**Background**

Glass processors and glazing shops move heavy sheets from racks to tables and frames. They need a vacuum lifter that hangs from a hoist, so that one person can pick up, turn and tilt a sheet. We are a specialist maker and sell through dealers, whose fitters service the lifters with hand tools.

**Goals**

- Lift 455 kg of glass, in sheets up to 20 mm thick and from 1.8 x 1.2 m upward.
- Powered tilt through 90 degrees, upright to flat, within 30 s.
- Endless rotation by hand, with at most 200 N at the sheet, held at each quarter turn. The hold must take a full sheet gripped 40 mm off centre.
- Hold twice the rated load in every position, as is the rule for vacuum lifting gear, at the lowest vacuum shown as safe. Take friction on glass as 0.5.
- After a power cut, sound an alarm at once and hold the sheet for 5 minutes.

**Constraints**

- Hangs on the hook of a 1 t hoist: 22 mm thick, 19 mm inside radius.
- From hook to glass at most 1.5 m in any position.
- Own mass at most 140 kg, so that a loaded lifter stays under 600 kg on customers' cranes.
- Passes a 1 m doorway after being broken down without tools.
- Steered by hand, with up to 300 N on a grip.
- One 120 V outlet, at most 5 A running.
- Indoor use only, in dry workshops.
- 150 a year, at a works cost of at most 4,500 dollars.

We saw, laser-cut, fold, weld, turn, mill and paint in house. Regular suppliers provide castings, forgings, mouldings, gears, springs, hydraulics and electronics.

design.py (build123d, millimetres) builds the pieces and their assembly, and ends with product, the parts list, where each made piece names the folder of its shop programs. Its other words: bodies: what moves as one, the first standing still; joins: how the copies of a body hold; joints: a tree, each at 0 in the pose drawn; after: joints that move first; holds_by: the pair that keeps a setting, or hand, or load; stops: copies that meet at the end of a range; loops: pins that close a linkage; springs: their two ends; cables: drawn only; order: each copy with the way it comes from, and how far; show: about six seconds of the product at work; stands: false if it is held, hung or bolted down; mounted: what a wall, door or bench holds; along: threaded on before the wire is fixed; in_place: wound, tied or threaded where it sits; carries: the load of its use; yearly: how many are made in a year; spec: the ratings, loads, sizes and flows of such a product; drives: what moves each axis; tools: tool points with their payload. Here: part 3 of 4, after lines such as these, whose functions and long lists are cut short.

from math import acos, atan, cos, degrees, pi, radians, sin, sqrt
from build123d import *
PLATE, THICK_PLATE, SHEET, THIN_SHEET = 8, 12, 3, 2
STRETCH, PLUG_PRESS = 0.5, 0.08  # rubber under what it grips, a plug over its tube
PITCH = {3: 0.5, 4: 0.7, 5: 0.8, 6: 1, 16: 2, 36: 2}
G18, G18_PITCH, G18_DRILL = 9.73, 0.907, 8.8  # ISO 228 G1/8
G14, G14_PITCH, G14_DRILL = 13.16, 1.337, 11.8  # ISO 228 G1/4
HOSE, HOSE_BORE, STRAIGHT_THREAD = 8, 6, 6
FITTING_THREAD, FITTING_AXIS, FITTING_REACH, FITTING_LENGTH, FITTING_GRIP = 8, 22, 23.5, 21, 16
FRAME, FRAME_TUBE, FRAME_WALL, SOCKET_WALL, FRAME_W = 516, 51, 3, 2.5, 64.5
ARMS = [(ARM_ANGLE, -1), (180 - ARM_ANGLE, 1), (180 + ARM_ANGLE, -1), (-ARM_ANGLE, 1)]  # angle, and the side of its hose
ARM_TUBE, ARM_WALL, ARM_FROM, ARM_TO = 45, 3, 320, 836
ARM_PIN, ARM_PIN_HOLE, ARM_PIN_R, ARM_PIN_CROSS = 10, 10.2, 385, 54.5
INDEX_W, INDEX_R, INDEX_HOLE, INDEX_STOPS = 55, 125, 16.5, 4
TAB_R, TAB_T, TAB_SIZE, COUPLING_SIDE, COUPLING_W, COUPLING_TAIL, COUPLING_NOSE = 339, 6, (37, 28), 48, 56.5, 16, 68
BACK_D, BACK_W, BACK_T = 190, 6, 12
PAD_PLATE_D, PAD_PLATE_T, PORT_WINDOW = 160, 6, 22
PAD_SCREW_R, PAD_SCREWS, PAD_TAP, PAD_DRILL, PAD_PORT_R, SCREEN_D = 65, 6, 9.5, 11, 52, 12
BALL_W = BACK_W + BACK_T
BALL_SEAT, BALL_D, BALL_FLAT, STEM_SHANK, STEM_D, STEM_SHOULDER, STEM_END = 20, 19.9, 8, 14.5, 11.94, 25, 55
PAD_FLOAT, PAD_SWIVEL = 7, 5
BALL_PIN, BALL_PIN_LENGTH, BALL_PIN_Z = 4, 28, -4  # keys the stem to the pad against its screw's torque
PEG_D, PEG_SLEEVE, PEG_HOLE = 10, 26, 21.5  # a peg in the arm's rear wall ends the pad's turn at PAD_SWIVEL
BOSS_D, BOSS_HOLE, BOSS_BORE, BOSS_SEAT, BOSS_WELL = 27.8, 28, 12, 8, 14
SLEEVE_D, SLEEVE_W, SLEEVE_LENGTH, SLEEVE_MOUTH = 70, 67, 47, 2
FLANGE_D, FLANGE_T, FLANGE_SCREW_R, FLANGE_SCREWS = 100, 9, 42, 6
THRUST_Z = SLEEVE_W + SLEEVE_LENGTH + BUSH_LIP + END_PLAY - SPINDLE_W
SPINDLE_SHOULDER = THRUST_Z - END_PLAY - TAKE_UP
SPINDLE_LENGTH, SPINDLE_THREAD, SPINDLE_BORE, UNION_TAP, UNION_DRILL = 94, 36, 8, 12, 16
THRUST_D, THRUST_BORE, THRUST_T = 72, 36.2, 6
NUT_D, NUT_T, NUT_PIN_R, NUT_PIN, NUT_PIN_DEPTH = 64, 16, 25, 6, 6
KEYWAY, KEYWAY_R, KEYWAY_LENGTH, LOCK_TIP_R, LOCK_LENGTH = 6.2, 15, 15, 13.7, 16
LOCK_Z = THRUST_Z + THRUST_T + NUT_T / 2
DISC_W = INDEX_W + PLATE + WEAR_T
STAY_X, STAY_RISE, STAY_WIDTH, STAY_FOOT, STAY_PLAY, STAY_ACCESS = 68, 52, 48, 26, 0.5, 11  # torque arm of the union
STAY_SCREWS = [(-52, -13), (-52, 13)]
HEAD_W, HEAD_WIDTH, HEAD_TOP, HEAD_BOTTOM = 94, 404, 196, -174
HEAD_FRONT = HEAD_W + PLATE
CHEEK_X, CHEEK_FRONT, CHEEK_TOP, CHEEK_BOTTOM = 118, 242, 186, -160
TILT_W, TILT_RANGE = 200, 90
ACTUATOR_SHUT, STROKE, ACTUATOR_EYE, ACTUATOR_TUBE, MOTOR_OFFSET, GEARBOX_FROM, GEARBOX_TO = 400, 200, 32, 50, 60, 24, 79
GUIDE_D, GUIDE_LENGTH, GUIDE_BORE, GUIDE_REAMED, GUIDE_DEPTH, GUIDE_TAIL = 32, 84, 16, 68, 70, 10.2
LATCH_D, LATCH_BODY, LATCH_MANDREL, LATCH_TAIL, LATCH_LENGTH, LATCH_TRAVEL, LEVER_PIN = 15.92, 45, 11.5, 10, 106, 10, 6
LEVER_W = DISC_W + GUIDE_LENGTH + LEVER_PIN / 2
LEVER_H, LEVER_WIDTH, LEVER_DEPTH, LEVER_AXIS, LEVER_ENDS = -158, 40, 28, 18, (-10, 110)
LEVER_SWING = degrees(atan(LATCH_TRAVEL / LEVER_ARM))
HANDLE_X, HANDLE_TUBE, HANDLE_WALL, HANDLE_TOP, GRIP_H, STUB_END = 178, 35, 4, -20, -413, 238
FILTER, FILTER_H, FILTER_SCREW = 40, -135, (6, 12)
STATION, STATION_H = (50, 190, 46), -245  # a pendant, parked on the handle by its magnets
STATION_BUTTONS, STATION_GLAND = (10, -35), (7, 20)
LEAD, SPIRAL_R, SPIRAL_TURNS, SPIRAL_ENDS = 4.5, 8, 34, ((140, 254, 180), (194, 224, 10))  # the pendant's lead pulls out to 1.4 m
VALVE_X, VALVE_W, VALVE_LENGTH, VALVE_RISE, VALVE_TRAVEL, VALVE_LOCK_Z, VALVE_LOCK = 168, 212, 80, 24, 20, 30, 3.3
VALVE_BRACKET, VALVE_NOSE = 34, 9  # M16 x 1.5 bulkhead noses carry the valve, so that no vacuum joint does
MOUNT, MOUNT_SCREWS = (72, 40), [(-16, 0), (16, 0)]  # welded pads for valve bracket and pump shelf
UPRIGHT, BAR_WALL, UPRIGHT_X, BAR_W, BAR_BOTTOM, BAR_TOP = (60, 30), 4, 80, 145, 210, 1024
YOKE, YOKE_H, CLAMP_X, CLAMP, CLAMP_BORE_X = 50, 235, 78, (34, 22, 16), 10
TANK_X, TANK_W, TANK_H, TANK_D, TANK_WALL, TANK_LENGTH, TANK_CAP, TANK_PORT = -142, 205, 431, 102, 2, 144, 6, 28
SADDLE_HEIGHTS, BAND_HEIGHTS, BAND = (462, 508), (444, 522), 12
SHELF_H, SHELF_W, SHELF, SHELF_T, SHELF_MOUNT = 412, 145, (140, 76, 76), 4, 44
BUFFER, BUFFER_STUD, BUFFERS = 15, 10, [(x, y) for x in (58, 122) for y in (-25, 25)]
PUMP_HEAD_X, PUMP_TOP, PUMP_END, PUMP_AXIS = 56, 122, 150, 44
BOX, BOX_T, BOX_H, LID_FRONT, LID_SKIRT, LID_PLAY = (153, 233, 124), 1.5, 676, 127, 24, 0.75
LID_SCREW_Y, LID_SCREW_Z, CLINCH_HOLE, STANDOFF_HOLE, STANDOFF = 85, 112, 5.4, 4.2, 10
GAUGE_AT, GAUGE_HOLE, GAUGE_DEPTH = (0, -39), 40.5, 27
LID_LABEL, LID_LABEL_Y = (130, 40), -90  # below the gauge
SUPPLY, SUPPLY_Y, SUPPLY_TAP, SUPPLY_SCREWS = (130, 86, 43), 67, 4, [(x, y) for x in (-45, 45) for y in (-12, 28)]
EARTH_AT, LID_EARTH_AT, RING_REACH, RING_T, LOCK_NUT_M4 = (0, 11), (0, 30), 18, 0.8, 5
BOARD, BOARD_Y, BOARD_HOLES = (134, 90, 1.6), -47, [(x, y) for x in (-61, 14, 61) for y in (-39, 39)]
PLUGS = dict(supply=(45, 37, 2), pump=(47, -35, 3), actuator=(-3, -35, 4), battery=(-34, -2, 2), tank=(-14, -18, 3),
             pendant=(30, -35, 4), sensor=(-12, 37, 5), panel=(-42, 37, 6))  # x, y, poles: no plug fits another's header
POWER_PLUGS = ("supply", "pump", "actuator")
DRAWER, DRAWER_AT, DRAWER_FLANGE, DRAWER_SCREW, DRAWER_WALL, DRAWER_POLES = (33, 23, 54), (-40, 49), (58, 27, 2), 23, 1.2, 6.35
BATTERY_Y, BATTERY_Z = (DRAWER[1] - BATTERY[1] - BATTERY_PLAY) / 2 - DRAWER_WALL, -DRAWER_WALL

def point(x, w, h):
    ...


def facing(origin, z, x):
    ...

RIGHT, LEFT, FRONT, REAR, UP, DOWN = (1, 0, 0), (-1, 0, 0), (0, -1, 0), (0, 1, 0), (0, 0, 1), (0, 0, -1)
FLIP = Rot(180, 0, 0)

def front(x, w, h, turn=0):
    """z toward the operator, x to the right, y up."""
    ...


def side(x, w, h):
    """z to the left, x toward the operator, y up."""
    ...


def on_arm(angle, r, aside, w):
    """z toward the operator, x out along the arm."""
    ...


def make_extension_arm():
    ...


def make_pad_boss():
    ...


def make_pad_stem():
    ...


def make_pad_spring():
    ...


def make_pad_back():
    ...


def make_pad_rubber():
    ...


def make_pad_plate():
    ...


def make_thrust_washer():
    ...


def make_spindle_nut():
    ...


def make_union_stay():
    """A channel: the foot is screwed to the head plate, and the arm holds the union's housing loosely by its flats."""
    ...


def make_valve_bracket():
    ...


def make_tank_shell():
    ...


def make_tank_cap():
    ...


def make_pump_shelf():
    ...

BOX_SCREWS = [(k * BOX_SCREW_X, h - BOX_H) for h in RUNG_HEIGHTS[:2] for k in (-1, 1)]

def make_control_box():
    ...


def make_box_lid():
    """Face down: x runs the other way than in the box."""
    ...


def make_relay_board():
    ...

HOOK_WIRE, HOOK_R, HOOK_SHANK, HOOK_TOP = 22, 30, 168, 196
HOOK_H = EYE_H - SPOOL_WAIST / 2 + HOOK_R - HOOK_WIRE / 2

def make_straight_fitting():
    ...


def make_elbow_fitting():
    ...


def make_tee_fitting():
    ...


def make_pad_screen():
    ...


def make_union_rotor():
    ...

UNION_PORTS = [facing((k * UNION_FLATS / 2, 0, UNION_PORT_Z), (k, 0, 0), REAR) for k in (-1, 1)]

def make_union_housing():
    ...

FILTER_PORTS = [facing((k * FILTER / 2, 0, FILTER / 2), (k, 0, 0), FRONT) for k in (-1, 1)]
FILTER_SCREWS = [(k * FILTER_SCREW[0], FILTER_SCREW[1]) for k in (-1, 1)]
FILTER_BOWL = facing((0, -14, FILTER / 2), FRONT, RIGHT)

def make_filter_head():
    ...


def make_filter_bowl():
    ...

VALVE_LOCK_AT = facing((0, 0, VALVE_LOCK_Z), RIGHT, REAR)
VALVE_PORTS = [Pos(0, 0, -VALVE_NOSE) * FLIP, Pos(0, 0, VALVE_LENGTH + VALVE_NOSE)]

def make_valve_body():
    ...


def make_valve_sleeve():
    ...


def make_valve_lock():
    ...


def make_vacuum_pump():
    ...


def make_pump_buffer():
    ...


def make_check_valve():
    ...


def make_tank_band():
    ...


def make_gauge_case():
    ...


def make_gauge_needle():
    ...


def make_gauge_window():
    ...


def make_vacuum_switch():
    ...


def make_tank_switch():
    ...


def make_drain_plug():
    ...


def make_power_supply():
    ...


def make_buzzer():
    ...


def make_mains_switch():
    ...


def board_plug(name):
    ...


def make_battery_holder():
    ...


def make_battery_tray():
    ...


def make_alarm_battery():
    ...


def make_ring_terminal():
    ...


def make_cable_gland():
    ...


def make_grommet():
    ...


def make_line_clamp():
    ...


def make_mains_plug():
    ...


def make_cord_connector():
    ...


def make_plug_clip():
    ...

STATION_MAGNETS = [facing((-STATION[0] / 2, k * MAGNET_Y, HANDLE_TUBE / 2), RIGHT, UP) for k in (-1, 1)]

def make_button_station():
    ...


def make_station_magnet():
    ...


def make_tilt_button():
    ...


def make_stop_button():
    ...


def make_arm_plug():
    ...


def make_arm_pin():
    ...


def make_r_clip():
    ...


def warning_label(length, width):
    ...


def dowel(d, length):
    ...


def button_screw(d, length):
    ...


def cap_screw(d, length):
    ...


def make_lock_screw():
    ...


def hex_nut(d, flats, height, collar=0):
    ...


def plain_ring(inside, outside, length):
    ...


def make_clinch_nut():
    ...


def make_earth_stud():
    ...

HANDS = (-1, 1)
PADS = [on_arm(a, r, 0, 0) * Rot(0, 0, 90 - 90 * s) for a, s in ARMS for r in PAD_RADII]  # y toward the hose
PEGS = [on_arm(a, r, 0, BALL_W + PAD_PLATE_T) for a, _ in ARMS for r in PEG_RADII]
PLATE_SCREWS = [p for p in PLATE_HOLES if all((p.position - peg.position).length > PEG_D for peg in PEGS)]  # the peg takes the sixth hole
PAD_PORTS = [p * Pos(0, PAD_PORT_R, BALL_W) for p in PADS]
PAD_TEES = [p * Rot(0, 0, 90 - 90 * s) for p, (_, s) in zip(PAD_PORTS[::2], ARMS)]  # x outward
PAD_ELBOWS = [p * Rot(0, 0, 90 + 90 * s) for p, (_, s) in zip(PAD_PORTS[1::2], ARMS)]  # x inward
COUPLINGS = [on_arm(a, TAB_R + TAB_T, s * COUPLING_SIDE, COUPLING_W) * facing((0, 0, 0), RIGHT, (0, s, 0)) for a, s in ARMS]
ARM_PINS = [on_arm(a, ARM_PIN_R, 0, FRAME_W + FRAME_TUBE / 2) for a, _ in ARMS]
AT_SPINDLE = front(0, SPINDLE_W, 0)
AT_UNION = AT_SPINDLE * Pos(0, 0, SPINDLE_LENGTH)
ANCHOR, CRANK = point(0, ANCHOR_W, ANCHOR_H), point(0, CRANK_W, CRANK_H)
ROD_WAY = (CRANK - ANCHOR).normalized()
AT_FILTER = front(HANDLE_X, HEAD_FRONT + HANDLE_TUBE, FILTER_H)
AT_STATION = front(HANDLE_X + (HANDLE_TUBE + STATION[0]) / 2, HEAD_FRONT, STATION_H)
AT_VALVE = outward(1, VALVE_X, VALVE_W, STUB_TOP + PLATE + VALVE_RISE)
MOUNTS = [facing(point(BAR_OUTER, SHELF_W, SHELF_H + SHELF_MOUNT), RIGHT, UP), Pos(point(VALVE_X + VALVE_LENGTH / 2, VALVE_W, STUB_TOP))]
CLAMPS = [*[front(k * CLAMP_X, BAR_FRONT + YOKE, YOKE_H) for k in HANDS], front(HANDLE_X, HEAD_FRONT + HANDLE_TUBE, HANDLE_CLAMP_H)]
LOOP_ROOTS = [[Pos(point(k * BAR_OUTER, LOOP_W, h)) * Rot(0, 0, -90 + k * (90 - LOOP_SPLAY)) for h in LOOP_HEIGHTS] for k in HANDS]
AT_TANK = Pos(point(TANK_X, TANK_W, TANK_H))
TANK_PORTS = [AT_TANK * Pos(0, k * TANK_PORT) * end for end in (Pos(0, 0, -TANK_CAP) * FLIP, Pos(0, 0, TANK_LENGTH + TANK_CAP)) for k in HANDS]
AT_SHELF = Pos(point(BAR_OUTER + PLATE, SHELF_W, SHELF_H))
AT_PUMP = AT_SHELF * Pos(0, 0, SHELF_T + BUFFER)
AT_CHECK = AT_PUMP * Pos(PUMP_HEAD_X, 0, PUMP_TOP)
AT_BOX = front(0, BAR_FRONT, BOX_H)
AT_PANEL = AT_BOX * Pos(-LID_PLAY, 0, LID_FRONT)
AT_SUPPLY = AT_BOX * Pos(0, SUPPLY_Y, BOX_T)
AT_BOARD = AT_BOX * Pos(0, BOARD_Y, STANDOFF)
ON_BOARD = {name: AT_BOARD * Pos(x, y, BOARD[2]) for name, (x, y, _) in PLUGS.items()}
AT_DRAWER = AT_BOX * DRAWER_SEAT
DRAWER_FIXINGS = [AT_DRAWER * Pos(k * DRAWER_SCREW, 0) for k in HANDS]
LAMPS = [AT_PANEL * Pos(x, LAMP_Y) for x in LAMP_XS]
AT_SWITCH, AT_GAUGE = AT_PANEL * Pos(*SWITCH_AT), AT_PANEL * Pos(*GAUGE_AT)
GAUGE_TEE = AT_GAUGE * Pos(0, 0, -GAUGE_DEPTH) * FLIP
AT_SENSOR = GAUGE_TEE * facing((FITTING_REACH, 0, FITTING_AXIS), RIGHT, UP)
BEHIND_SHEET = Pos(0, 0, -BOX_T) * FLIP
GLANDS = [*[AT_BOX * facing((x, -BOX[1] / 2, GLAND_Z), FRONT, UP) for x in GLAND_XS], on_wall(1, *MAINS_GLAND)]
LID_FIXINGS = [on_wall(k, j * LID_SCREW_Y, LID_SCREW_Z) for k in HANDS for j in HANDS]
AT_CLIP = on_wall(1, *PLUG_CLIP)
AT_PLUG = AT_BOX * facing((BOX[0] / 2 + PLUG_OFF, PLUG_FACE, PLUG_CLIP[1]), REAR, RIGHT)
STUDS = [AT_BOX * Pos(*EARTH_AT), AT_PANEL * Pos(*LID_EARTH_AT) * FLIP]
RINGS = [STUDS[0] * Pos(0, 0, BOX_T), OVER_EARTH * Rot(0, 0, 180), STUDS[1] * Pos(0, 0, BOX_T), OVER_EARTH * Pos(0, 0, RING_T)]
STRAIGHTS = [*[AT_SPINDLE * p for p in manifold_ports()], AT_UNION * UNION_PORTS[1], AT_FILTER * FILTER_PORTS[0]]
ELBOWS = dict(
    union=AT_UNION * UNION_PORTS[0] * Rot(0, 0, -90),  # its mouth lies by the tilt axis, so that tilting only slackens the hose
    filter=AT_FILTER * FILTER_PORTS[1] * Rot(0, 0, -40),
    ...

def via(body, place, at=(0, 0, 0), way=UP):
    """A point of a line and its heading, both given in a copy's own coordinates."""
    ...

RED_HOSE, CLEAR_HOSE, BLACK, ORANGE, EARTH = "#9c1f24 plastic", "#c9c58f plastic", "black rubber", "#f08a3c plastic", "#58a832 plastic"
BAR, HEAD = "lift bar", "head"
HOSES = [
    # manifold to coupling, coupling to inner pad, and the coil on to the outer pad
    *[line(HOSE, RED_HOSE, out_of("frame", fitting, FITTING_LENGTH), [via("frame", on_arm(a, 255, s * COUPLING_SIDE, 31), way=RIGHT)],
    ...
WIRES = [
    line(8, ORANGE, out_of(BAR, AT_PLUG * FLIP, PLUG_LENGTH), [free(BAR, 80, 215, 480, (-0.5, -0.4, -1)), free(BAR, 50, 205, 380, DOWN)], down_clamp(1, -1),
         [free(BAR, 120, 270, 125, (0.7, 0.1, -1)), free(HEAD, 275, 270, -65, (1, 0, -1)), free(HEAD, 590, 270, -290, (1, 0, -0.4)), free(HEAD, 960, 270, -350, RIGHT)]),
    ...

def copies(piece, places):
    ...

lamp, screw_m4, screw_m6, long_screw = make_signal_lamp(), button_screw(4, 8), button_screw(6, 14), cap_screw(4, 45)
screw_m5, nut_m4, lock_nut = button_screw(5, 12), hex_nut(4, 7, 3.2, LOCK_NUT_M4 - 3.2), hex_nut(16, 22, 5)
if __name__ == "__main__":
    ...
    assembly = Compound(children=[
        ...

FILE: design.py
        AT_SPINDLE * Pos(0, 0, THRUST_Z) * make_thrust_washer(),  # Thrust washer-1
        AT_SPINDLE * Pos(0, 0, THRUST_Z + THRUST_T) * make_spindle_nut(),  # Spindle nut-1
        AT_SPINDLE * facing((0, LOCK_TIP_R + LOCK_LENGTH, LOCK_Z), REAR, RIGHT) * make_lock_screw(),  # Lock screw-1
        AT_UNION * make_union_rotor(),  # Union rotor-1
        AT_UNION * make_union_housing(),  # Union housing-1
        facing(point(-STAY_X, HEAD_FRONT + STAY_RISE / 2, 0), RIGHT, FRONT) * make_union_stay(),  # Union stay-1
        *copies(screw_m5, [front(x, HEAD_FRONT + THIN_SHEET, h) for x, h in STAY_SCREWS]),  # Stay screw

        *copies(make_extension_arm(), [on_arm(a, ARM_FROM, 0, FRAME_W) for a, _ in ARMS]),  # Extension arm
        *copies(make_arm_plug(), [on_arm(a, ARM_TO, 0, FRAME_W) * Rot(0, 90, 0) for a, _ in ARMS]),  # Arm plug
        *copies(make_arm_pin(), ARM_PINS),  # Arm pin
        *copies(plain_ring(10.5, 20, 2), [p * Pos(0, 0, -FRAME_TUBE) * FLIP for p in ARM_PINS]),  # Arm washer
        *copies(make_r_clip(), [p * Pos(0, 0, -ARM_PIN_CROSS) for p in ARM_PINS]),  # R-clip
        *copies(make_pad_boss(), [p * Pos(0, 0, FRAME_W - ARM_TUBE / 2) for p in PADS]),  # Pad boss
        *copies(make_pad_stem(), [p * Pos(0, 0, BALL_W) for p in PADS]),  # Pad stem
        *copies(dowel(BALL_PIN, BALL_PIN_LENGTH), [p * facing((-BALL_PIN_LENGTH / 2, 0, BALL_W + BALL_PIN_Z), RIGHT, REAR) for p in PADS]),  # Ball pin
        *copies(plain_ring(6.4, 18, 1.6), [p * Pos(0, 0, BALL_W + STEM_END) for p in PADS]),  # Stem washer
        *copies(screw_m6, [p * Pos(0, 0, BALL_W + STEM_END + 1.6) for p in PADS]),  # Stem screw
        *copies(make_pad_spring(), [p * Pos(0, 0, BALL_W + PAD_PLATE_T) for p in PADS]),  # Pad spring
        *copies(make_pad_back(), PADS),  # Pad back
        *copies(make_pad_rubber(), PADS),  # Pad rubber
        *copies(make_pad_screen(), [p * Pos(0, PAD_PORT_R, BACK_W) for p in PADS]),  # Pad screen
        *copies(make_pad_plate(), [p * Pos(0, 0, BALL_W) for p in PADS]),  # Pad plate
        *copies(screw_m6, PLATE_SCREWS),  # Pad screw
        *copies(plain_ring(6.4, PEG_D, PEG_SLEEVE), PEGS),  # Peg sleeve
        *copies(cap_screw(6, 40), [p * Pos(0, 0, PEG_SLEEVE) for p in PEGS]),  # Peg screw

        *copies(make_tee_fitting(), [*PAD_TEES, GAUGE_TEE]),  # Tee fitting
        *copies(make_elbow_fitting(), [*PAD_ELBOWS, *ELBOWS.values()]),  # Elbow fitting
        *copies(make_straight_fitting(), STRAIGHTS),  # Straight fitting
        side(CHEEK_X, HEAD_FRONT + HANDLE_TUBE + FILTER / 2, FILTER_H) * make_grommet(),  # Grommet-1
        AT_FILTER * make_filter_head(),  # Filter head-1
        AT_FILTER * FILTER_BOWL * make_filter_bowl(),  # Filter bowl-1
        *copies(long_screw, [AT_FILTER * Pos(*p, FILTER) for p in FILTER_SCREWS]),  # Long screw
        MOUNTS[1] * Pos(0, 0, PLATE) * make_valve_bracket(),  # Valve bracket-1
        *copies(button_screw(6, 8), [MOUNTS[1] * Pos(*p, PLATE + THIN_SHEET) for p in MOUNT_SCREWS]),  # Bracket screw
        *copies(lock_nut, [AT_VALVE * p * Pos(0, 0, THIN_SHEET - VALVE_NOSE) for p in VALVE_PORTS]),  # Valve nut
        AT_VALVE * make_valve_body(),  # Valve body-1
        AT_VALVE * make_valve_sleeve(),  # Valve sleeve-1
        AT_VALVE * VALVE_LOCK_AT * make_valve_lock(),  # Valve lock-1
        AT_TANK * make_tank_shell(),  # Tank shell-1
        *copies(make_tank_cap(), [AT_TANK * Pos(0, 0, z) for z in (-TANK_CAP, TANK_LENGTH)]),  # Tank cap
        TANK_PORTS[1] * make_drain_plug(),  # Drain plug-1
        TANK_PORTS[2] * make_tank_switch(),  # Tank switch-1
        *copies(make_tank_band(), [Pos(point(TANK_X, TANK_W, h)) for h in BAND_HEIGHTS]),  # Tank band
        AT_SHELF * make_pump_shelf(),  # Pump shelf-1
        *copies(button_screw(6, 10), [MOUNTS[0] * Pos(*p, PLATE + SHELF_T) for p in MOUNT_SCREWS]),  # Shelf screw
        *copies(make_pump_buffer(), [AT_SHELF * Pos(*p, SHELF_T) for p in BUFFERS]),  # Pump buffer
        *copies(nut_m4, [AT_SHELF * Pos(*p) * FLIP for p in BUFFERS]),  # Buffer nut
        AT_PUMP * make_vacuum_pump(),  # Vacuum pump-1
        AT_CHECK * make_check_valve(),  # Check valve-1
        *copies(make_line_clamp(), CLAMPS),  # Line clamp
        *copies(button_screw(4, 20), [p * Pos(0, 0, CLAMP[2]) for p in CLAMPS]),  # Clamp screw
        CLAMPS[1] * facing((CLAMP_BORE_X, -CLAMP[1] / 2, CLAMP[2] / 2), REAR, RIGHT) * plain_ring(LEAD, HOSE + STRETCH, CLAMP[1]),  # Lead sleeve-1

        AT_STATION * make_button_station(),  # Button station-1
        *copies(make_station_magnet(), [AT_STATION * p for p in STATION_MAGNETS]),  # Station magnet
        *copies(make_tilt_button(), [AT_STATION * Pos(0, y, STATION[2]) for y in STATION_BUTTONS]),  # Tilt button
        AT_STATION * facing((STATION[0] / 2, 40, 20), RIGHT, UP) * make_stop_button(),  # Stop button-1
        AT_BOX * make_control_box(),  # Control box-1
        *copies(screw_m5, [AT_BOX * Pos(*p, BOX_T) for p in BOX_SCREWS]),  # Box screw
        *copies(make_clinch_nut(), [p * BEHIND_SHEET for p in (*LID_FIXINGS, AT_CLIP, *DRAWER_FIXINGS)]),  # Clinch nut
        *copies(plain_ring(3, STANDOFF_HOLE, STANDOFF), [AT_BOARD * Pos(*p, -STANDOFF) for p in BOARD_HOLES]),  # Standoff
        *copies(make_earth_stud(), STUDS),  # Earth stud
        *copies(make_ring_terminal(), RINGS),  # Ring terminal
        *copies(nut_m4, [RINGS[k] * Pos(0, 0, RING_T) for k in (0, 2, 3)]),  # Earth nut
        AT_SUPPLY * make_power_supply(),  # Power supply-1
        *copies(button_screw(4, 5), [AT_SUPPLY * Pos(*p) * BEHIND_SHEET for p in SUPPLY_SCREWS]),  # Supply screw
        AT_BOARD * make_relay_board(),  # Relay board-1
        ON_BOARD["supply"] * board_plug("supply"),  # Supply connector-1
        ON_BOARD["pump"] * board_plug("pump"),  # Pump connector-1
        ON_BOARD["actuator"] * board_plug("actuator"),  # Actuator connector-1
        ON_BOARD["battery"] * board_plug("battery"),  # Battery connector-1
        ON_BOARD["tank"] * board_plug("tank"),  # Tank connector-1
        ON_BOARD["pendant"] * board_plug("pendant"),  # Pendant connector-1
        ON_BOARD["sensor"] * board_plug("sensor"),  # Sensor connector-1
        ON_BOARD["panel"] * board_plug("panel"),  # Panel connector-1
        *copies(button_screw(3, 6), [AT_BOARD * Pos(*p, BOARD[2]) for p in BOARD_HOLES]),  # Board screw
        AT_DRAWER * make_battery_holder(),  # Battery holder-1
        AT_DRAWER * make_battery_tray(),  # Battery tray-1
        AT_DRAWER * Pos(0, BATTERY_Y, BATTERY_Z) * FLIP * make_alarm_battery(),  # Alarm battery-1
        *copies(screw_m4, [p * Pos(0, 0, DRAWER_FLANGE[2]) for p in DRAWER_FIXINGS]),  # Holder screw
        *copies(make_cable_gland(), GLANDS),  # Cable gland
        *copies(lock_nut, [*[p * BEHIND_SHEET for p in GLANDS], *[p * Pos(0, 0, -TAB_T) * FLIP for p in COUPLINGS]]),  # Lock nut
        AT_CLIP * make_plug_clip(),  # Plug clip-1
        AT_CLIP * Pos(0, 0, 3) * screw_m4,  # Clip screw-1
        AT_PLUG * FLIP * make_cord_connector(),  # Cord connector-1
        AT_PLUG * make_mains_plug(),  # Mains plug-1
        AT_PANEL * Rot(0, 180, 0) * make_box_lid(),  # Box lid-1
        AT_PANEL * Pos(0, LID_LABEL_Y) * warning_label(*LID_LABEL),  # Lid label-1
        *copies(cap_screw(4, 8), LID_FIXINGS[:2]),  # Lid peg
        *copies(screw_m4, [p * Pos(0, 0, BOX_T) for p in LID_FIXINGS[2:]]),  # Lid screw
        LAMPS[0] * lamp,  # Green lamp-1
        LAMPS[1] * lamp,  # Red lamp-1
        LAMPS[2] * make_buzzer(),  # Buzzer-1
        *copies(plain_ring(22, 29, 5), [p * BEHIND_SHEET for p in LAMPS]),  # Lamp nut
        AT_SWITCH * make_mains_switch(),  # Mains switch-1

        AT_SWITCH * hex_nut(12, 15, 2.5),  # Switch nut-1
        AT_GAUGE * make_gauge_case(),  # Gauge case-1
        AT_GAUGE * make_gauge_needle(),  # Gauge needle-1
        AT_GAUGE * make_gauge_window(),  # Gauge window-1
        AT_GAUGE * BEHIND_SHEET * hex_nut(40, 46, 5),  # Gauge nut-1
        AT_SENSOR * make_vacuum_switch(),  # Vacuum switch-1
    ])


# The product

def named(piece, *numbers):
    return [f"{piece}-{n}" for n in numbers]


def first(piece, count):
    return named(piece, *range(1, count + 1))


def made(material, finish, *names):
    return {name: {"folder": name.lower().replace(" ", "_"), "material": material, "finish": finish} for name in names}


def bought(what, material, finish, grams, *threads, **more):
    return {"bought": what, "material": material, "finish": finish, "grams": grams, **({"threads": list(threads)} if threads else {}), **more}


def thread(male, d, pitch, z0, z1, place=Pos()):
    return {"male": male, "d": d, "pitch": pitch, "from": list((place * Pos(0, 0, z0)).position), "to": list((place * Pos(0, 0, z1)).position)}


def port(place, depth=10):
    return thread(False, G18, G18_PITCH, 0, -depth, place)


def joined(how, one, *others):
    return [[one, other, how] for other in others]


def put(names, way=None, travel=60):
    return {"put": [names] if isinstance(names, str) else names, **({"from": list(way), "travel": travel} if way else {})}


def group(name, *steps):
    return {"group": name, "steps": list(steps)}


def along(place, way=UP):
    return via("", place, way=way)[2]


def pad_fitting(n):
    return f"Tee fitting-{(n + 1) // 2}" if n % 2 else f"Elbow fitting-{n // 2}"


def pad_screws(n):
    return named("Pad screw", *range((PAD_SCREWS - 1) * (n - 1) + 1, (PAD_SCREWS - 1) * n + 1))


def pad_steps(n):
    return [group(f"stem {n}", put(f"Pad stem-{n}"), put(f"Ball pin-{n}", along(PADS[n - 1], RIGHT), 30)),
            group(f"pad {n}", put(f"Pad back-{n}"), put(f"Pad rubber-{n}", REAR), put(f"Pad screen-{n}", REAR), put(f"@stem {n}", FRONT),
                  put(f"Pad plate-{n}", FRONT, 80), put(pad_screws(n), FRONT), put(f"Peg sleeve-{n}", FRONT), put(f"Peg screw-{n}", FRONT),
                  put(pad_fitting(n), FRONT), put(f"Pad spring-{n}", FRONT, 80))]


def arm_steps(n):
    pads, out = (2 * n - 1, 2 * n), along(COUPLINGS[n - 1])
    return [*[step for k in pads for step in pad_steps(k)],
            group(f"arm {n}", put(f"Extension arm-{n}"), put(named("Pad boss", *pads), FRONT), put(f"Arm plug-{n}", out), *[put(f"@pad {k}", REAR, 80) for k in pads],
                  put(named("Stem washer", *pads), FRONT), put(named("Stem screw", *pads), FRONT)),
            put(f"@arm {n}", out, 200), put(f"Arm pin-{n}", FRONT, 80), put(f"Arm washer-{n}", REAR, 12),
            put(f"R-clip-{n}", along(COUPLINGS[n - 1], DOWN), 30), put(f"Coupling plug-{n}", out, 22)]


YELLOW, GOLD_ZINC, STEEL, ALLOY, ALUMINIUM = "#ecc80f paint", "yellow zinc steel", "structural steel S355", "alloy steel 42CrMo4", "aluminium 6061-T6"
# The upright payload pulls 8.6 kN on the actuator, and three times the payload 24 kN
ACTUATOR = ("ball-screw linear actuator 24 V 9 A, 10000 N moving, 30000 N static, 9 mm/s, stroke 200, 16 mm eyes, "
            "with load brake, end switches and built-in driver: soft start, 10 A cut-out, two signal inputs")
HOOK, UNION, COUPLING = "swivel hook of a 1 t hoist", "rotary union G1/4 for vacuum, two G1/8 ports, NBR seals", "self-closing bulkhead coupling, 8 mm tube"
VALVE, BOWL_FILTER = "3/2 hand slide valve G1/8 for vacuum, M16 bulkhead ends, with detent and sprung lock button", "vacuum bowl filter G1/8, 40 micron"
GAUGE, BUTTONS = "panel vacuum gauge 40, -1 to 0 bar, G1/8", "pendant button station 24 V 3 A with two seats for holding magnets: two interlocked hold-to-run buttons and emergency stop"
BATTERY_DRAWER = "panel battery holder with drawer for one 9 V block, two leads"
CONNECTORS = {name: f"{name.title()} connector" for name in PLUGS}
BOARD_PLUGS = [f"{piece}-1" for piece in CONNECTORS.values()]
STUD_G18 = thread(True, G18, G18_PITCH, 0, -FITTING_THREAD)
PAD_NUMBERS, ARM_NUMBERS = range(1, len(PADS) + 1), range(1, len(ARMS) + 1)
UPRIGHTS, ARM_ROOTS = first("Upright", 2), [(2, 1), (1, 1), (1, 2), (2, 2)]  # the post and the rail at each arm
PAYLOAD = 455
IN_ELBOW, IN_STRAIGHT = Pos(FITTING_REACH - 2, 0, FITTING_AXIS), Pos(0, 0, FITTING_LENGTH - 2)
AIRWAYS = [(PAD_PORTS[1] * Pos(0, 0, 1 - BACK_T), PAD_ELBOWS[0] * IN_ELBOW), (STRAIGHTS[0] * IN_STRAIGHT, STRAIGHTS[4] * IN_STRAIGHT),
           (STRAIGHTS[5] * IN_STRAIGHT, ELBOWS["filter"] * IN_ELBOW), *[(ELBOWS[f"{unit}_out"] * IN_ELBOW, ELBOWS[f"{unit}_in"] * IN_ELBOW) for unit in ("valve", "tank")]]

product = {
    "name": "Eight-pad vacuum glass lifter, 455 kg, hand rotation and powered tilt",
    "yearly": 150,
    "pieces": {
        **made(STEEL, YELLOW, "Upright", "Mounting pad", "Coupling tab", "Rung", "Yoke", "Left leg", "Right leg", "Eye plate", "Anchor lug", "Tank saddle",
               "Thrust disc", "Hub sleeve", "Head plate", "Cheek", "Crank lug", "Stop block", "Latch guide", "Lever post", "Left handle", "Right handle",
               "Left stub", "Right stub", "Grip bar", "Index plate", "Frame post", "Frame rail", "Arm socket", "Extension arm", "Pad boss"),
        **made("mild steel S235", YELLOW, "Guard", "Loop", "Loop socket", "Gusset", "Tank shell", "Tank cap", "Latch lever"),
        **made(STEEL, "black paint", "Pump shelf"),
        **made("mild steel S235", "black paint", "Union stay"),
        **made("steel DC01", YELLOW, "Control box", "Box lid"),
        **made("mild steel S235", "zinc steel", "Valve bracket"),
        # all 42CrMo4 is bought quenched and tempered, 650 MPa yield or more
        **made(ALLOY, GOLD_ZINC, "Lift spool", "Tilt pin", "Actuator pin"),
        **made(ALLOY, "zinc steel", "Pad stem"),
        **made(ALLOY, "blackened steel", "Thrust washer", "Latch pin"),
        "Spindle": {"folder": "spindle", "material": ALLOY, "finish": "blackened steel", "threads": [thread(True, SPINDLE_THREAD, PITCH[SPINDLE_THREAD], SPINDLE_LENGTH, SPINDLE_SHOULDER + 4)]},
        "Spindle nut": {"folder": "spindle_nut", "material": ALLOY, "finish": "blackened steel", "threads": [thread(False, SPINDLE_THREAD, PITCH[SPINDLE_THREAD], 0, NUT_T)]},
        **made("spring steel", "zinc steel", "Pad spring", "Latch spring"),
        **made(ALUMINIUM, "aluminium", "Pad back", "Manifold"),
        **made(ALUMINIUM, YELLOW, "Pad plate"),
        **made(ALUMINIUM, "black paint", "Lever grip"),
        **made("rubber EPDM", "black rubber", "Pad rubber"),
        **made("acetal (POM)", "white plastic", "Wear disc"),
        **made("FR4", "green plastic", "Relay board"),
        "Hook swivel": bought(HOOK, "steel", "zinc steel", 550, prop=True),
        "Hoist hook": bought(HOOK, "steel", "zinc steel", 900, prop=True),
        "Actuator housing": bought(ACTUATOR, "aluminium and zinc", "#23282a paint", 2100),
        "Actuator motor": bought(ACTUATOR, "steel", "black paint", 1400),
        "Actuator rod": bought(ACTUATOR, "stainless steel", "chrome", 1400),
        "Hub bush": bought("flanged composite bush 45 x 50 x 16, flange 58", "steel, lined with bronze and PTFE", "tin", 57),
        "Tilt bush": bought("flanged sintered bush 25 x 32 x 20, flange 39 x 3.5", "sintered bronze", "bronze", 50),
        "Vacuum pump": bought("oil-free diaphragm vacuum pump 24 V 3.5 A, 50 l/min, -85 kPa", "aluminium and steel", "#1c2230 paint", 2300,
                              port(Pos(PUMP_HEAD_X, 0, PUMP_TOP), 12), *[thread(False, 4, PITCH[4], 0, BUFFER_STUD + 1, Pos(*p)) for p in BUFFERS]),
        "Pump buffer": bought("rubber buffer mount 15 x 15 M4, two studs 10 mm", "steel and NR", "black plastic", 8,
                              thread(True, 4, PITCH[4], BUFFER, BUFFER + BUFFER_STUD), thread(True, 4, PITCH[4], 0, -BUFFER_STUD)),
        "Check valve": bought("vacuum check valve G1/8, 8 mm tube", "brass", "nickel", 32, STUD_G18),
        "Valve body": bought(VALVE, "brass", "nickel", 215, *map(port, VALVE_PORTS), *[thread(True, 16, 1.5, 0, -VALVE_NOSE, p) for p in VALVE_PORTS]),
        "Valve sleeve": bought(VALVE, "aluminium", "black paint", 45),
        "Valve lock": bought(VALVE, "brass", "nickel", 2),
        "Filter head": bought(BOWL_FILTER, "aluminium", "aluminium", 110, *map(port, FILTER_PORTS)),
        "Filter bowl": bought(BOWL_FILTER, "polycarbonate", "clear", 20),
        "Union rotor": bought(UNION, "brass", "nickel", 40, thread(True, G14, G14_PITCH, 0, -9)),
        "Union housing": bought(UNION, "brass", "nickel", 190, *[port(p, 9) for p in UNION_PORTS]),
        "Coupling socket": bought(COUPLING, "brass", "nickel", 95, thread(True, 16, 1.5, 0, -12)),
        "Coupling plug": bought(COUPLING, "brass", "nickel", 30),
        "Tee fitting": bought("push-in branch tee G1/8, long, 8 mm tube, swivelling", "brass and PBT", "black plastic", 24, STUD_G18),
        "Elbow fitting": bought("push-in elbow G1/8, long, 8 mm tube, swivelling", "brass", "nickel", 32, STUD_G18),
        "Straight fitting": bought("push-in fitting G1/8, 8 mm tube, straight", "brass", "nickel", 17, thread(True, G18, G18_PITCH, 0, -STRAIGHT_THREAD)),
        "Pad screen": bought("press-in filter screen 12 mm, 60 mesh", "brass", "brass", 1),
        "Tank band": bought("worm-drive hose clamp 130-150 x 12", "stainless steel", "stainless steel", 40, flexible=True),
        "Gauge case": bought(GAUGE, "steel", "black paint", 80, thread(True, 40, 1.5, 0, -12), port(Pos(0, 0, -GAUGE_DEPTH) * FLIP)),
        "Gauge needle": bought(GAUGE, "aluminium", "white paint", 0.2),
        "Gauge window": bought(GAUGE, "acrylic", "clear", 2),
        "Vacuum switch": bought("twin diaphragm vacuum switch, two dry contacts 24 V 1 A that close above 5 and 61 kPa, 8 mm stem", "PBT", "grey plastic", 45),
        "Tank switch": bought("diaphragm vacuum switch G1/8, dry contact 24 V 1 A, closes below 65 kPa and opens at 72", "brass and PBT", "black plastic", 40, STUD_G18),
        "Drain plug": bought("screw plug G1/8 with captive NBR seal, hexagon socket 5", "brass", "nickel", 7, STUD_G18),
        "Battery holder": bought(BATTERY_DRAWER, "PA6", "black plastic", 14),
        "Battery tray": bought(BATTERY_DRAWER, "PA6", "black plastic", 8),
        "Alarm battery": bought("9 V battery 6LR61 alkaline, 0.55 Ah", "steel case with cells", "grey paint", 46),
        "Power supply": bought("enclosed power supply 120 V to 24 V 320 W without fan, 500 W peak, fused, 130 x 86 x 43", "aluminium", "aluminium", 600,
                               *[thread(False, 4, PITCH[4], 0, SUPPLY_TAP, Pos(*p)) for p in SUPPLY_SCREWS]),
        "Mains switch": bought("toggle switch with circuit breaker M12, 125 V 6 A", "PA6", "black plastic", 35, thread(True, 12, 1, 8, -BOX_T)),
        "Green lamp": bought("signal lamp 22 mm, LED, 24 V 20 mA, green", "PC", "#1d5a2a plastic", 18, thread(True, 22, 1.5, 0, -20)),
        "Red lamp": bought("signal lamp 22 mm, LED, 24 V 20 mA, red", "PC", "#a02820 plastic", 18, thread(True, 22, 1.5, 0, -20)),
        "Buzzer": bought("panel buzzer 22 mm, 6 to 28 V DC, 20 mA, 90 dB at 9 V", "PC", "black plastic", 20, thread(True, 22, 1.5, 0, -20)),
        "Button station": bought(BUTTONS, "ABS", "black plastic", 280),
        "Tilt button": bought(BUTTONS, "ABS", "dark grey plastic", 2),
        "Stop button": bought(BUTTONS, "ABS", "red plastic", 8),
        **{piece: bought(f"pluggable terminal block MSTB 2.5 HC with header, {PLUGS[name][2]} poles at 5.08, 16 A", "PA6", "green plastic", 2 * PLUGS[name][2])
           for name, piece in CONNECTORS.items() if name in POWER_PLUGS},
        **{piece: bought(f"JST XH header with keyed plug, {PLUGS[name][2]} poles, 3 A", "PA6", "white plastic", 1) for name, piece in CONNECTORS.items() if name not in POWER_PLUGS},
        "Ring terminal": bought("crimp ring terminal M4, 1.5-2.5 mm2", "copper", "tin", 1),
        "Cable gland": bought("cable gland M16 x 1.5, cable 4.5 to 10 mm", "nylon", "black plastic", 7, thread(True, 16, 1.5, 0, -8)),
        "Grommet": bought("rubber grommet 9 x 14 for a 12 mm wall", "rubber", "black rubber", 2),
        "Lead sleeve": bought("rubber cable sleeve 4.5 x 8.5 x 22", "rubber", "black rubber", 1),
        "Line clamp": bought("twin tube clamp 2 x 8 mm", "PP", "black plastic", 9),
        "Plug clip": bought("snap-in pipe clip 40 mm", "PP", "black plastic", 10),
        "Lever label": bought("printed self-adhesive label 30 x 90 x 0.5: Hold the sheet before you pull. Too heavy to hold? Set it down and grip it nearer its centre",
                              "PVC", "white plastic", 1.8),
        "Lid label": bought("printed self-adhesive label 130 x 40 x 0.5: Nobody under a sheet or where it can fall. Look over all hoses before each shift",
                            "PVC", "white plastic", 3.5),
        "Mains plug": bought("mains plug NEMA 5-15P, 125 V 15 A, on a 3 x 1.5 mm2 lead", "PVC", "#f0a030 plastic", 90),
        "Cord connector": bought("extension cord 3 x 1.5 mm2 with connector NEMA 5-15R, 125 V 15 A", "PVC", ORANGE, 90),
        "Hand grip": bought("rubber hand grip 16 x 24 x 162", "rubber", "black rubber", 45),
        "Grip cap": bought("push-on end cap for 16 mm bar", "TPE", "#e6dc78 plastic", 12),
        "Arm plug": bought("tube end plug 45 x 45 x 3", "polyethylene", "#ecc80f plastic", 11),
        "Handle plug": bought("tube end plug 35 x 35 x 4", "polyethylene", "#efe070 plastic", 7),
        "Upright plug": bought("tube end plug 60 x 30 x 4", "polyethylene", "#ecc80f plastic", 10),
        "Arm pin": bought("clevis pin ISO2341 B 10 x 60, 3.2 mm cross hole, zinc-plated", "steel", GOLD_ZINC, 44),
        "R-clip": bought("R-clip 2.5 mm for a 10 mm pin", "spring steel", "zinc steel", 4, flexible=True),
        "Peg sleeve": bought("round spacer M6 x 26, bore 6.4, outside 10, steel", "steel", GOLD_ZINC, 9),
        "Tilt shim": bought("shim ring 25 x 35 x 2, steel, DIN 988", "steel", "steel", 7),
        "Spool shim": bought("shim ring 20 x 28 x 0.5, steel, DIN 988", "steel", "steel", 1.2),
        "Stem washer": bought("large washer ISO7093 M6, 18 x 1.6, 300 HV", "steel", GOLD_ZINC, 3),
        **dict.fromkeys(("Lock nut", "Valve nut"), bought("hex lock nut M16x1.5, 22 across flats, 5 high", "brass", "nickel", 9, thread(False, 16, 1.5, 0, 5))),
        "Lamp nut": bought("ring nut M22x1.5 of a signal lamp, 29 x 5", "PA6", "black plastic", 2, thread(False, 22, 1.5, 0, 5)),
        "Switch nut": bought("hex lock nut M12x1, 15 across flats, 2.5 high", "brass", "blackened steel", 2, thread(False, 12, 1, 0, 2.5)),
        "Gauge nut": bought("hex lock nut M40x1.5, 46 across flats, 5 high", "brass", "nickel", 24, thread(False, 40, 1.5, 0, 5)),
        **{name: {"bought": size, "material": "steel", "finish": GOLD_ZINC} for name, size in {
            "Spool bolt": "ISO4017 M20x110", "Spool nut": "ISO7040 M20", "Tilt washer": "ISO7089 M16", "Tilt nut": "ISO7040 M16",
            "Stem screw": "ISO7380 M6x14", "Pad screw": "ISO7380 M6x14", "Peg screw": "ISO4762 M6x40", "Lid screw": "ISO7380 M4x8", "Lid peg": "ISO4762 M4x8",
            "Earth stud": "STUD M4x16"}.items()},
        **{name: {"bought": size} for name, size in {
            "Pin clip": "DIN6799 12", "Arm washer": "ISO7089 M10", "Lever washer": "ISO7089 M6",
            "Lever pin": "ISO2338 6x40", "Cross pin": "ISO2338 6x40", "Ball pin": "ISO2338 4x28", "Stay screw": "ISO7380 M5x12", "Holder screw": "ISO7380 M4x8",
            "Grip screw": "ISO7380 M5x12", "Spindle screw": "ISO4762 M6x16", "Manifold seal": "ORING 18x2",
            "Manifold screw": "ISO4762 M4x25", "Lock screw": "ISO4026 M6x16", "Long screw": "ISO4762 M4x45", "Bracket screw": "ISO7380 M6x8",
            "Shelf screw": "ISO7380 M6x10", "Buffer nut": "ISO10511 M4", "Clamp screw": "ISO7380 M4x20", "Box screw": "ISO7380 M5x12",
            "Clinch nut": "CLINCH M4", "Standoff": "STANDOFF M3x10", "Earth nut": "ISO10511 M4", "Supply screw": "ISO7380 M4x5",
            "Station magnet": "MAGNET 16x5", "Board screw": "ISO7380 M3x6", "Clip screw": "ISO7380 M4x8"}.items()},
    },
    "bodies": {
        "hoist": ["Hook swivel-1"],
        BAR: ["Hoist hook-1", *UPRIGHTS, "Mounting pad-1", *first("Rung", 3), "Yoke-1", "Left leg-1", "Right leg-1", "Guard-1", *first("Eye plate", 2), *first("Anchor lug", 2),
              *first("Loop", 2), *first("Loop socket", 4), *first("Tank saddle", 2), *first("Upright plug", 2), "Lift spool-1", "Spool bolt-1", "Spool nut-1",
              *first("Spool shim", 2), *first("Tilt bush", 2), "Actuator pin-1", *first("Pin clip", 2), "Tank shell-1", *first("Tank cap", 2), *first("Tank band", 2),
              *named("Elbow fitting", 9, 10), "Tank switch-1", "Drain plug-1", "Pump shelf-1", *first("Shelf screw", 2), *first("Pump buffer", 4), *first("Buffer nut", 4), "Vacuum pump-1",
              "Check valve-1", *first("Line clamp", 2), *first("Clamp screw", 2), "Lead sleeve-1", "Control box-1", *first("Box screw", 4), *first("Clinch nut", 7),
              *first("Standoff", len(BOARD_HOLES)), *first("Earth stud", 2), *first("Ring terminal", 4), *first("Earth nut", 3), "Power supply-1", *first("Supply screw", 4),
              "Relay board-1", *BOARD_PLUGS, *first("Board screw", len(BOARD_HOLES)), *first("Cable gland", 6), *first("Lock nut", 6),
              "Battery holder-1", "Battery tray-1", "Alarm battery-1", *first("Holder screw", 2),
              "Plug clip-1", "Clip screw-1", "Cord connector-1", "Mains plug-1", "Box lid-1", *first("Lid peg", 2), *first("Lid screw", 2), "Green lamp-1", "Red lamp-1", "Buzzer-1",
              *first("Lamp nut", 3), "Mains switch-1", "Switch nut-1", "Gauge case-1", "Gauge needle-1", "Gauge window-1", "Gauge nut-1", "Tee fitting-5", "Vacuum switch-1", "Lid label-1"],
        "actuator": ["Actuator housing-1", "Actuator motor-1"],
        "rod": ["Actuator rod-1"],
        HEAD: ["Head plate-1", "Thrust disc-1", "Hub sleeve-1", *first("Cheek", 2), *first("Crank lug", 2), *first("Stop block", 4), *first("Tilt pin", 2), *first("Tilt shim", 2),
               *first("Tilt washer", 2), *first("Tilt nut", 2), *first("Hub bush", 2), "Actuator pin-2", *named("Pin clip", 3, 4), "Latch guide-1", "Lever post-1",
               "Lever pin-1", *first("Lever washer", 2), "Latch spring-1", "Left handle-1", "Right handle-1", "Left stub-1", "Right stub-1", *first("Grip bar", 2), *first("Hand grip", 2),
               *first("Grip cap", 2), *first("Handle plug", 4), "Wear disc-1", "Union housing-1", *named("Elbow fitting", 5, 6, 7, 8), *named("Straight fitting", 5, 6),
               "Union stay-1", *first("Stay screw", 2), "Grommet-1", "Filter head-1", "Filter bowl-1", *first("Long screw", 2), "Valve bracket-1", *first("Bracket screw", 2), "Valve body-1",
               "Mounting pad-2", *first("Valve nut", 2), "Line clamp-3", "Clamp screw-3", "Button station-1", *first("Station magnet", 2), *first("Tilt button", 2), "Stop button-1"],
        "lever": ["Latch lever-1", "Lever grip-1", *first("Grip screw", 2), "Lever label-1"],
        "latch": ["Latch pin-1", "Cross pin-1"],
        "valve sleeve": ["Valve sleeve-1"],
        "valve lock": ["Valve lock-1"],
        "frame": ["Index plate-1", *first("Frame post", 2), *first("Frame rail", 2), *first("Arm socket", 4), *first("Gusset", 4), *first("Coupling tab", 4),
                  *first("Coupling socket", 4), *first("Coupling plug", 4), *named("Lock nut", 7, 8, 9, 10), "Spindle-1", *first("Spindle screw", FLANGE_SCREWS), "Manifold-1",
                  "Manifold seal-1", *first("Manifold screw", 2), *first("Straight fitting", 4), "Thrust washer-1", "Spindle nut-1", "Lock screw-1", "Union rotor-1",
                  *first("Extension arm", 4), *first("Arm plug", 4), *first("Arm pin", 4), *first("Arm washer", 4), *first("R-clip", 4), *first("Pad boss", 8)],
        **{f"stem {n}": [f"Pad stem-{n}", f"Ball pin-{n}", f"Stem washer-{n}", f"Stem screw-{n}"] for n in PAD_NUMBERS},
        **{f"pad {n}": [f"Pad back-{n}", f"Pad rubber-{n}", f"Pad screen-{n}", f"Pad plate-{n}", f"Pad spring-{n}", pad_fitting(n), *pad_screws(n),
                        f"Peg sleeve-{n}", f"Peg screw-{n}"] for n in PAD_NUMBERS},
    },
    "joins": [
        # MIG fillets throughout; none on the thrust disc's running face or a stop block's striking face
        *[j for upright in UPRIGHTS for j in joined("weld", upright, *first("Rung", 3), "Yoke-1", *first("Eye plate", 2))],
        *joined("weld", "Upright-1", "Left leg-1", *named("Loop socket", 1, 2), *first("Tank saddle", 2)),
        *joined("weld", "Upright-2", "Right leg-1", "Mounting pad-1", *named("Loop socket", 3, 4)),
        *joined("weld", "Yoke-1", "Left leg-1", "Right leg-1", "Guard-1"),
        *joined("weld", "Rung-1", *first("Anchor lug", 2)), *joined("weld", "Rung-3", *first("Eye plate", 2)),
        *joined("weld", "Loop-1", *named("Loop socket", 1, 2)), *joined("weld", "Loop-2", *named("Loop socket", 3, 4)),
        *joined("weld", "Tank shell-1", *first("Tank cap", 2)),
        *joined("weld", "Thrust disc-1", "Hub sleeve-1", "Latch guide-1", *first("Crank lug", 2)),
        *joined("weld", "Head plate-1", "Hub sleeve-1", "Latch guide-1", *first("Crank lug", 2), *first("Cheek", 2), "Lever post-1", "Left handle-1", "Right handle-1"),
        *joined("weld", "Cheek-1", *named("Stop block", 1, 2)), *joined("weld", "Cheek-2", *named("Stop block", 3, 4)),
        *joined("weld", "Left stub-1", "Left handle-1", "Grip bar-1"), *joined("weld", "Right stub-1", "Right handle-1", "Grip bar-2", "Mounting pad-2"),
        *joined("weld", "Index plate-1", *first("Frame post", 2), *first("Frame rail", 2)),
        *[j for post in first("Frame post", 2) for j in joined("weld", post, *first("Frame rail", 2))],
        *[j for n, (post, rail) in zip(ARM_NUMBERS, ARM_ROOTS) for j in (
            *joined("weld", f"Arm socket-{n}", f"Frame post-{post}", f"Frame rail-{rail}", f"Gusset-{n}", f"Coupling tab-{n}"),
            *joined("weld", f"Gusset-{n}", f"Frame post-{post}", f"Frame rail-{rail}"),
            *joined("weld", f"Extension arm-{n}", *named("Pad boss", 2 * n - 1, 2 * n)), *joined("press", f"Extension arm-{n}", f"Arm plug-{n}"))],
        *[j for n in PAD_NUMBERS for j in ([f"Pad rubber-{n}", f"Pad back-{n}", "overmould"], [f"Pad screen-{n}", f"Pad rubber-{n}", "press"])],
        *joined("press", "Hub sleeve-1", *first("Hub bush", 2)), ["Tilt bush-1", "Left leg-1", "press"], ["Tilt bush-2", "Right leg-1", "press"],
        ["Lever pin-1", "Lever post-1", "press"], ["Cross pin-1", "Latch pin-1", "press"], *[[f"Ball pin-{n}", f"Pad stem-{n}", "press"] for n in PAD_NUMBERS],
        *[[plug, tube, "press"] for plug, tube in zip(first("Upright plug", 2) + first("Handle plug", 4), UPRIGHTS + ["Left handle-1", "Right handle-1", "Left stub-1", "Right stub-1"])],
        *[j for n in (1, 2) for j in joined("press", f"Grip bar-{n}", f"Hand grip-{n}", f"Grip cap-{n}")],
        *joined("press", "Control box-1", *first("Clinch nut", 7), *first("Standoff", len(BOARD_HOLES)), "Earth stud-1"), ["Earth stud-2", "Box lid-1", "press"],
        *joined("solder", "Relay board-1", *BOARD_PLUGS),
        *[j for band in first("Tank band", 2) for j in joined("clamp", band, "Tank shell-1", "Upright-1")],
        ["Plug clip-1", "Cord connector-1", "clamp"], ["Mains plug-1", "Cord connector-1", "press"], ["Vacuum switch-1", "Tee fitting-5", "press"],
        *joined("glue", "Button station-1", *first("Station magnet", 2)), *joined("magnet", "Right handle-1", *first("Station magnet", 2)),
        ["Lead sleeve-1", "Line clamp-2", "clamp"], ["Battery tray-1", "Battery holder-1", "snap"],
        *joined("press", "Gauge case-1", "Gauge needle-1", "Gauge window-1"),
        ["Lever label-1", "Latch lever-1", "glue"], ["Lid label-1", "Box lid-1", "glue"],
        *[[f"Coupling plug-{n}", f"Coupling socket-{n}", "snap"] for n in ARM_NUMBERS],  # locking balls under a sleeve
        *[[f"Stem screw-{n}", f"Pad stem-{n}", "glue"] for n in PAD_NUMBERS],  # high-strength threadlocker: each pad hangs on this screw
        ["Hoist hook-1", "Lift spool-1", "linked"],
    ],
    "joints": [
        {"name": "swivel", "type": "hinge", "on": "hoist", "moves": BAR, "at": point(0, BAR_W, HOOK_H + HOOK_TOP - 12), "axis": UP, "holds_by": "hand"},
        {"name": "tilt", "type": "hinge", "on": BAR, "moves": HEAD, "at": point(0, TILT_W, 0), "axis": LEFT, "range": [0, TILT_RANGE]},
        {"name": "actuator swing", "type": "hinge", "on": BAR, "moves": "actuator", "at": ANCHOR, "axis": RIGHT},
        {"name": "stroke", "type": "slide", "on": "actuator", "moves": "rod", "at": CRANK, "axis": ROD_WAY, "range": [0, STROKE],
         "holds_by": ["Actuator housing-1", "Actuator rod-1"]},
        {"name": "rotation", "type": "hinge", "on": HEAD, "moves": "frame", "at": point(0, SLEEVE_W + SLEEVE_LENGTH / 2, 0), "axis": FRONT,
         "after": {"latch lever": LEVER_SWING}, "holds_by": ["Latch pin-1", "Index plate-1"]},
        {"name": "latch lever", "type": "hinge", "on": HEAD, "moves": "lever", "at": point(0, LEVER_W, LEVER_H), "axis": RIGHT, "range": [0, LEVER_SWING]},
        {"name": "latch pin", "type": "slide", "on": HEAD, "moves": "latch", "at": point(0, HEAD_W, -INDEX_R), "axis": FRONT, "range": [0, LATCH_TRAVEL]},
        # the valve's own spring returns its lock button, and its own detent holds the sleeve
        {"name": "valve lock", "type": "slide", "on": HEAD, "moves": "valve lock", "at": (AT_VALVE * VALVE_LOCK_AT * Pos(0, 0, 9)).position, "axis": REAR,
         "range": [0, VALVE_LOCK], "holds_by": ["Valve lock-1", "Valve body-1"]},
        {"name": "release", "type": "slide", "on": HEAD, "moves": "valve sleeve", "at": (AT_VALVE * Pos(0, 0, VALVE_LENGTH / 2)).position, "axis": LEFT,
         "range": [0, VALVE_TRAVEL], "after": {"valve lock": VALVE_LOCK}, "holds_by": ["Valve sleeve-1", "Valve body-1"]},
        *[joint for n, pad in zip(PAD_NUMBERS, PADS) for joint in (
            {"name": f"float {n}", "type": "slide", "on": "frame", "moves": f"stem {n}", "at": (pad * Pos(0, 0, FRAME_W)).position, "axis": FRONT, "range": [0, PAD_FLOAT]},
            {"name": f"pad swivel {n}", "type": "ball", "on": f"stem {n}", "moves": f"pad {n}", "at": (pad * Pos(0, 0, BALL_W)).position, "axis": FRONT,
             "range": {way: [-PAD_SWIVEL, PAD_SWIVEL] for way in ("tilt", "lean", "turn")}, "holds_by": [f"Pad spring-{n}", f"Pad plate-{n}"]})],
    ],
    "loops": [{"between": ["rod", HEAD], "at": CRANK, "axis": RIGHT},
              {"between": ["lever", "latch"], "type": "slot", "at": point(0, LEVER_W, -INDEX_R), "axis": RIGHT, "along": UP}],
    "stops": [*[{"joint": "latch pin", "at": end, "between": [copy, "Latch guide-1"]} for end, copy in ((0, "Cross pin-1"), (LATCH_TRAVEL, "Latch pin-1"))],
              *[{"joint": "latch lever", "at": end, "between": [copy, "Latch guide-1"]} for end, copy in ((0, "Cross pin-1"), (LEVER_SWING, "Latch pin-1"))],
              *[{"joint": "release", "at": end, "between": ["Valve sleeve-1", "Valve body-1"]} for end in (0, VALVE_TRAVEL)],
              *[{"joint": "valve lock", "at": end, "between": ["Valve lock-1", "Valve body-1"]} for end in (0, VALVE_LOCK)],
              *[{"joint": f"float {n}", "at": end, "between": [f"{piece}-{n}", f"Pad boss-{n}"]} for n in PAD_NUMBERS for end, piece in ((0, "Stem washer"), (PAD_FLOAT, "Pad stem"))],
              *[{"joint": f"pad swivel {n}.turn", "at": k * PAD_SWIVEL, "between": [f"Peg sleeve-{n}", f"Extension arm-{(n + 1) // 2}"]} for n in PAD_NUMBERS for k in HANDS]],
    "springs": [{"copy": "Latch spring-1", "from": ["latch", point(0, INDEX_W + LATCH_BODY, -INDEX_R)], "to": [HEAD, point(0, DISC_W + GUIDE_DEPTH, -INDEX_R)]},
                *[{"copy": f"Pad spring-{n}", "from": [f"pad {n}", (pad * Pos(0, 0, BALL_W + PAD_PLATE_T)).position],
                   "to": ["frame", (pad * Pos(0, 0, FRAME_W - ARM_TUBE / 2 + BOSS_SEAT)).position]} for n, pad in zip(PAD_NUMBERS, PADS)]],
    # 10 kN on a lever of 120 mm when upright, where the load asks most; 200 mm at 9 mm/s takes 22 s.
    "drives": [{"joint": "tilt", "by": ["Actuator housing-1", "Actuator rod-1"], "rated": 1200, "peak": 1200, "speed": 4, "brake": True}],
    "tools": [{"on": "Index plate-1", "at": point(0, 0, 0), "payload_kg": PAYLOAD}],
    # Rails
    #   120 V AC, 3 A: extension cord > plug > breaker switch 6 A > power supply; earth to a stud on the box and one on the lid
    #   24 V DC, 13.4 A, 20.8 A peak: power supply > 1.5 mm2 pair > board J1 > four fuses side by side:
    #     F1 10 A tilt, F2 5 A pump, F3 1 A vacuum switches and lamps, F4 1 A pendant
    #   alarm, 20 mA: 24 V from F3 through D6, or the 9 V battery (27 h of sounding) > BT1 > D7
    # Loads and inputs
    #   tilt actuator, 9 A; its own driver starts it softly and cuts out at 10 A: F1 > K1 > J2 > 2 x 1.5 + 2 x 0.25 mm2
    #   vacuum pump, 3.5 A: F2 > K2 > J3 > 2 x 1.5 mm2
    #   stop button (opens K1 and feeds both tilt buttons) and tilt buttons (the driver's inputs): F4 > J4 > spiral lead 4 x 0.25 mm2
    #   tank switch (K2 runs the pump from 65 to 72 kPa): J7 > 2 x 0.25 mm2
    #   pad vacuum switch (above 5 kPa glass is on the pads, which arms the buzzer; above 61 kPa it pulls in K3 and K4): J5 > 4 x 0.25 mm2
    #   green or red lamp, 20 mA: K3 > J6; buzzer: break contact of K4 > J6; two 0.25 mm2 wires each
    #   With glass on the pads the buzzer sounds on low vacuum, lost mains or a blown F3; with the pads vented it is silent and draws nothing
    "cables": HOSES + WIRES,
    "order": [
        # Every screw in a tapped steel or aluminium piece goes in with medium threadlocker.
        # lift bar weldment
        put("Upright-1"), put(first("Rung", 3), RIGHT), put("Anchor lug-1", FRONT, 90), put("Anchor lug-2", FRONT, 90), put("Upright-2", RIGHT),
        put("Yoke-1", FRONT), put("Left leg-1", LEFT), put("Right leg-1", RIGHT), put("Guard-1", DOWN), put("Eye plate-1", FRONT), put("Eye plate-2", REAR),
        put("Mounting pad-1", RIGHT), put(first("Tank saddle", 2), (-1, -1, 0)), put(named("Loop socket", 1, 2), LEFT), put(named("Loop socket", 3, 4), RIGHT),
        *[put(f"Loop-{n}", along(roots[0], RIGHT)) for n, roots in zip((1, 2), LOOP_ROOTS)],
        put("Tilt bush-1", RIGHT, 30), put("Tilt bush-2", LEFT, 30), put(first("Upright plug", 2), UP),
        put("Lift spool-1", UP, 90), put(first("Spool shim", 2), UP, 90), put("Spool bolt-1", FRONT, 130), put("Spool nut-1", REAR),
        group("latch lever", put("Latch lever-1"), put("Lever label-1", FRONT), put("Lever grip-1", FRONT), put(first("Grip screw", 2), REAR)),
        group("tilt head",
              put("Thrust disc-1"), put(["Hub sleeve-1", "Latch guide-1"], FRONT), put(first("Crank lug", 2), FRONT), put("Head plate-1", FRONT, 90), put("Lever post-1", FRONT),
              put(first("Cheek", 2), FRONT), put(named("Stop block", 1, 2), LEFT), put(named("Stop block", 3, 4), RIGHT), put(["Left handle-1", "Right handle-1"], FRONT),
              put(["Left stub-1", "Right stub-1"], FRONT), put("Grip bar-1", LEFT), put("Grip bar-2", RIGHT), put("Mounting pad-2", UP),
              put("Hub bush-1", FRONT), put("Hub bush-2", REAR), put(named("Handle plug", 1, 2), UP), put(named("Handle plug", 3, 4), FRONT),
              put("Hand grip-1", LEFT, 200), put("Hand grip-2", RIGHT, 200), put("Grip cap-1", LEFT), put("Grip cap-2", RIGHT), put("Grommet-1", LEFT, 30),
              put("Latch spring-1", REAR, 90), put("Latch pin-1", REAR, 110), put("@latch lever", FRONT), put(first("Lever washer", 2), DOWN, 25),
              put("Lever pin-1", LEFT, 45), put("Cross pin-1", LEFT, 45)),
        put(["Actuator housing-1", "Actuator motor-1", "Actuator rod-1"], REAR, 200), put("Actuator pin-1", RIGHT, 130),
        put("@tilt head", DOWN, 300), put(first("Tilt shim", 2), FRONT), put("Tilt pin-1", LEFT), put("Tilt pin-2", RIGHT),
        put("Tilt washer-1", RIGHT, 35), put("Tilt washer-2", LEFT, 35), put("Tilt nut-1", RIGHT, 35), put("Tilt nut-2", LEFT, 35),
        {"put": ["Actuator pin-2"], "path": [[58, 0, 0], [0, -15, 0], [0, -40, -30], [0, -120, 0]]}, put(first("Pin clip", 4), FRONT, 25),
        group("manifold", put("Manifold-1"), *[put(f"Straight fitting-{n}", along(STRAIGHTS[n - 1])) for n in ARM_NUMBERS], put("Manifold seal-1", FRONT)),
        group("pad frame",
              put("Index plate-1"), put("Frame post-1", LEFT), put("Frame post-2", RIGHT), put("Frame rail-1", UP), put("Frame rail-2", DOWN),
              put(first("Arm socket", 4), FRONT), put(first("Gusset", 4), FRONT), put(first("Coupling tab", 4), REAR),
              *[step for n in ARM_NUMBERS for step in (put(f"Coupling socket-{n}", along(COUPLINGS[n - 1])), put(f"Lock nut-{n + len(GLANDS)}", along(COUPLINGS[n - 1], DOWN), 20))],
              put("Spindle-1", REAR, 110), put(first("Spindle screw", FLANGE_SCREWS), REAR), put("@manifold", REAR), put(first("Manifold screw", 2), REAR)),
        put("Wear disc-1", REAR), put("@pad frame", REAR, 150), put("Thrust washer-1", FRONT), put("Spindle nut-1", FRONT), put("Lock screw-1", UP, 22),
        put(["Union rotor-1", "Union housing-1"], FRONT), put("Union stay-1", FRONT), put(first("Stay screw", 2), FRONT, 70),
        put("Elbow fitting-5", LEFT, 15), put("Straight fitting-5", RIGHT, 15),
        *[step for n in ARM_NUMBERS for step in arm_steps(n)],
        group("pendant", put(["Button station-1", *first("Tilt button", 2), "Stop button-1"]), put(first("Station magnet", 2), LEFT)), put("@pendant", RIGHT),
        # vacuum parts
        group("filter", put(["Filter head-1", "Filter bowl-1"]), put("Straight fitting-6", LEFT), put("Elbow fitting-6", RIGHT)),
        put("@filter", FRONT, 100), put(first("Long screw", 2), FRONT),
        put("Valve bracket-1", UP), put(first("Bracket screw", 2), UP), put(["Valve body-1", "Valve sleeve-1", "Valve lock-1"], UP),
        put("Valve nut-1", LEFT), put("Valve nut-2", RIGHT), put("Elbow fitting-7", LEFT), put("Elbow fitting-8", RIGHT),
        group("tank", put("Tank shell-1"), put("Tank cap-1", DOWN), put("Tank cap-2", UP), put(["Elbow fitting-9", "Drain plug-1"], DOWN),
              put(["Elbow fitting-10", "Tank switch-1"], UP)),
        put("@tank", UP, 200), {"put": first("Tank band", 2), "in_place": "opened"},
        put("Pump shelf-1", RIGHT), put(first("Shelf screw", 2), RIGHT),
        group("pump", put("Vacuum pump-1"), put(first("Pump buffer", 4), DOWN), put("Check valve-1", UP)),
        put("@pump", UP, 100), put(first("Buffer nut", 4), DOWN, 20), put(first("Line clamp", 3), FRONT), put("Lead sleeve-1", DOWN, 25), put(first("Clamp screw", 3), FRONT),
        # electrics
        group("board", put("Relay board-1"), put(BOARD_PLUGS, FRONT)),
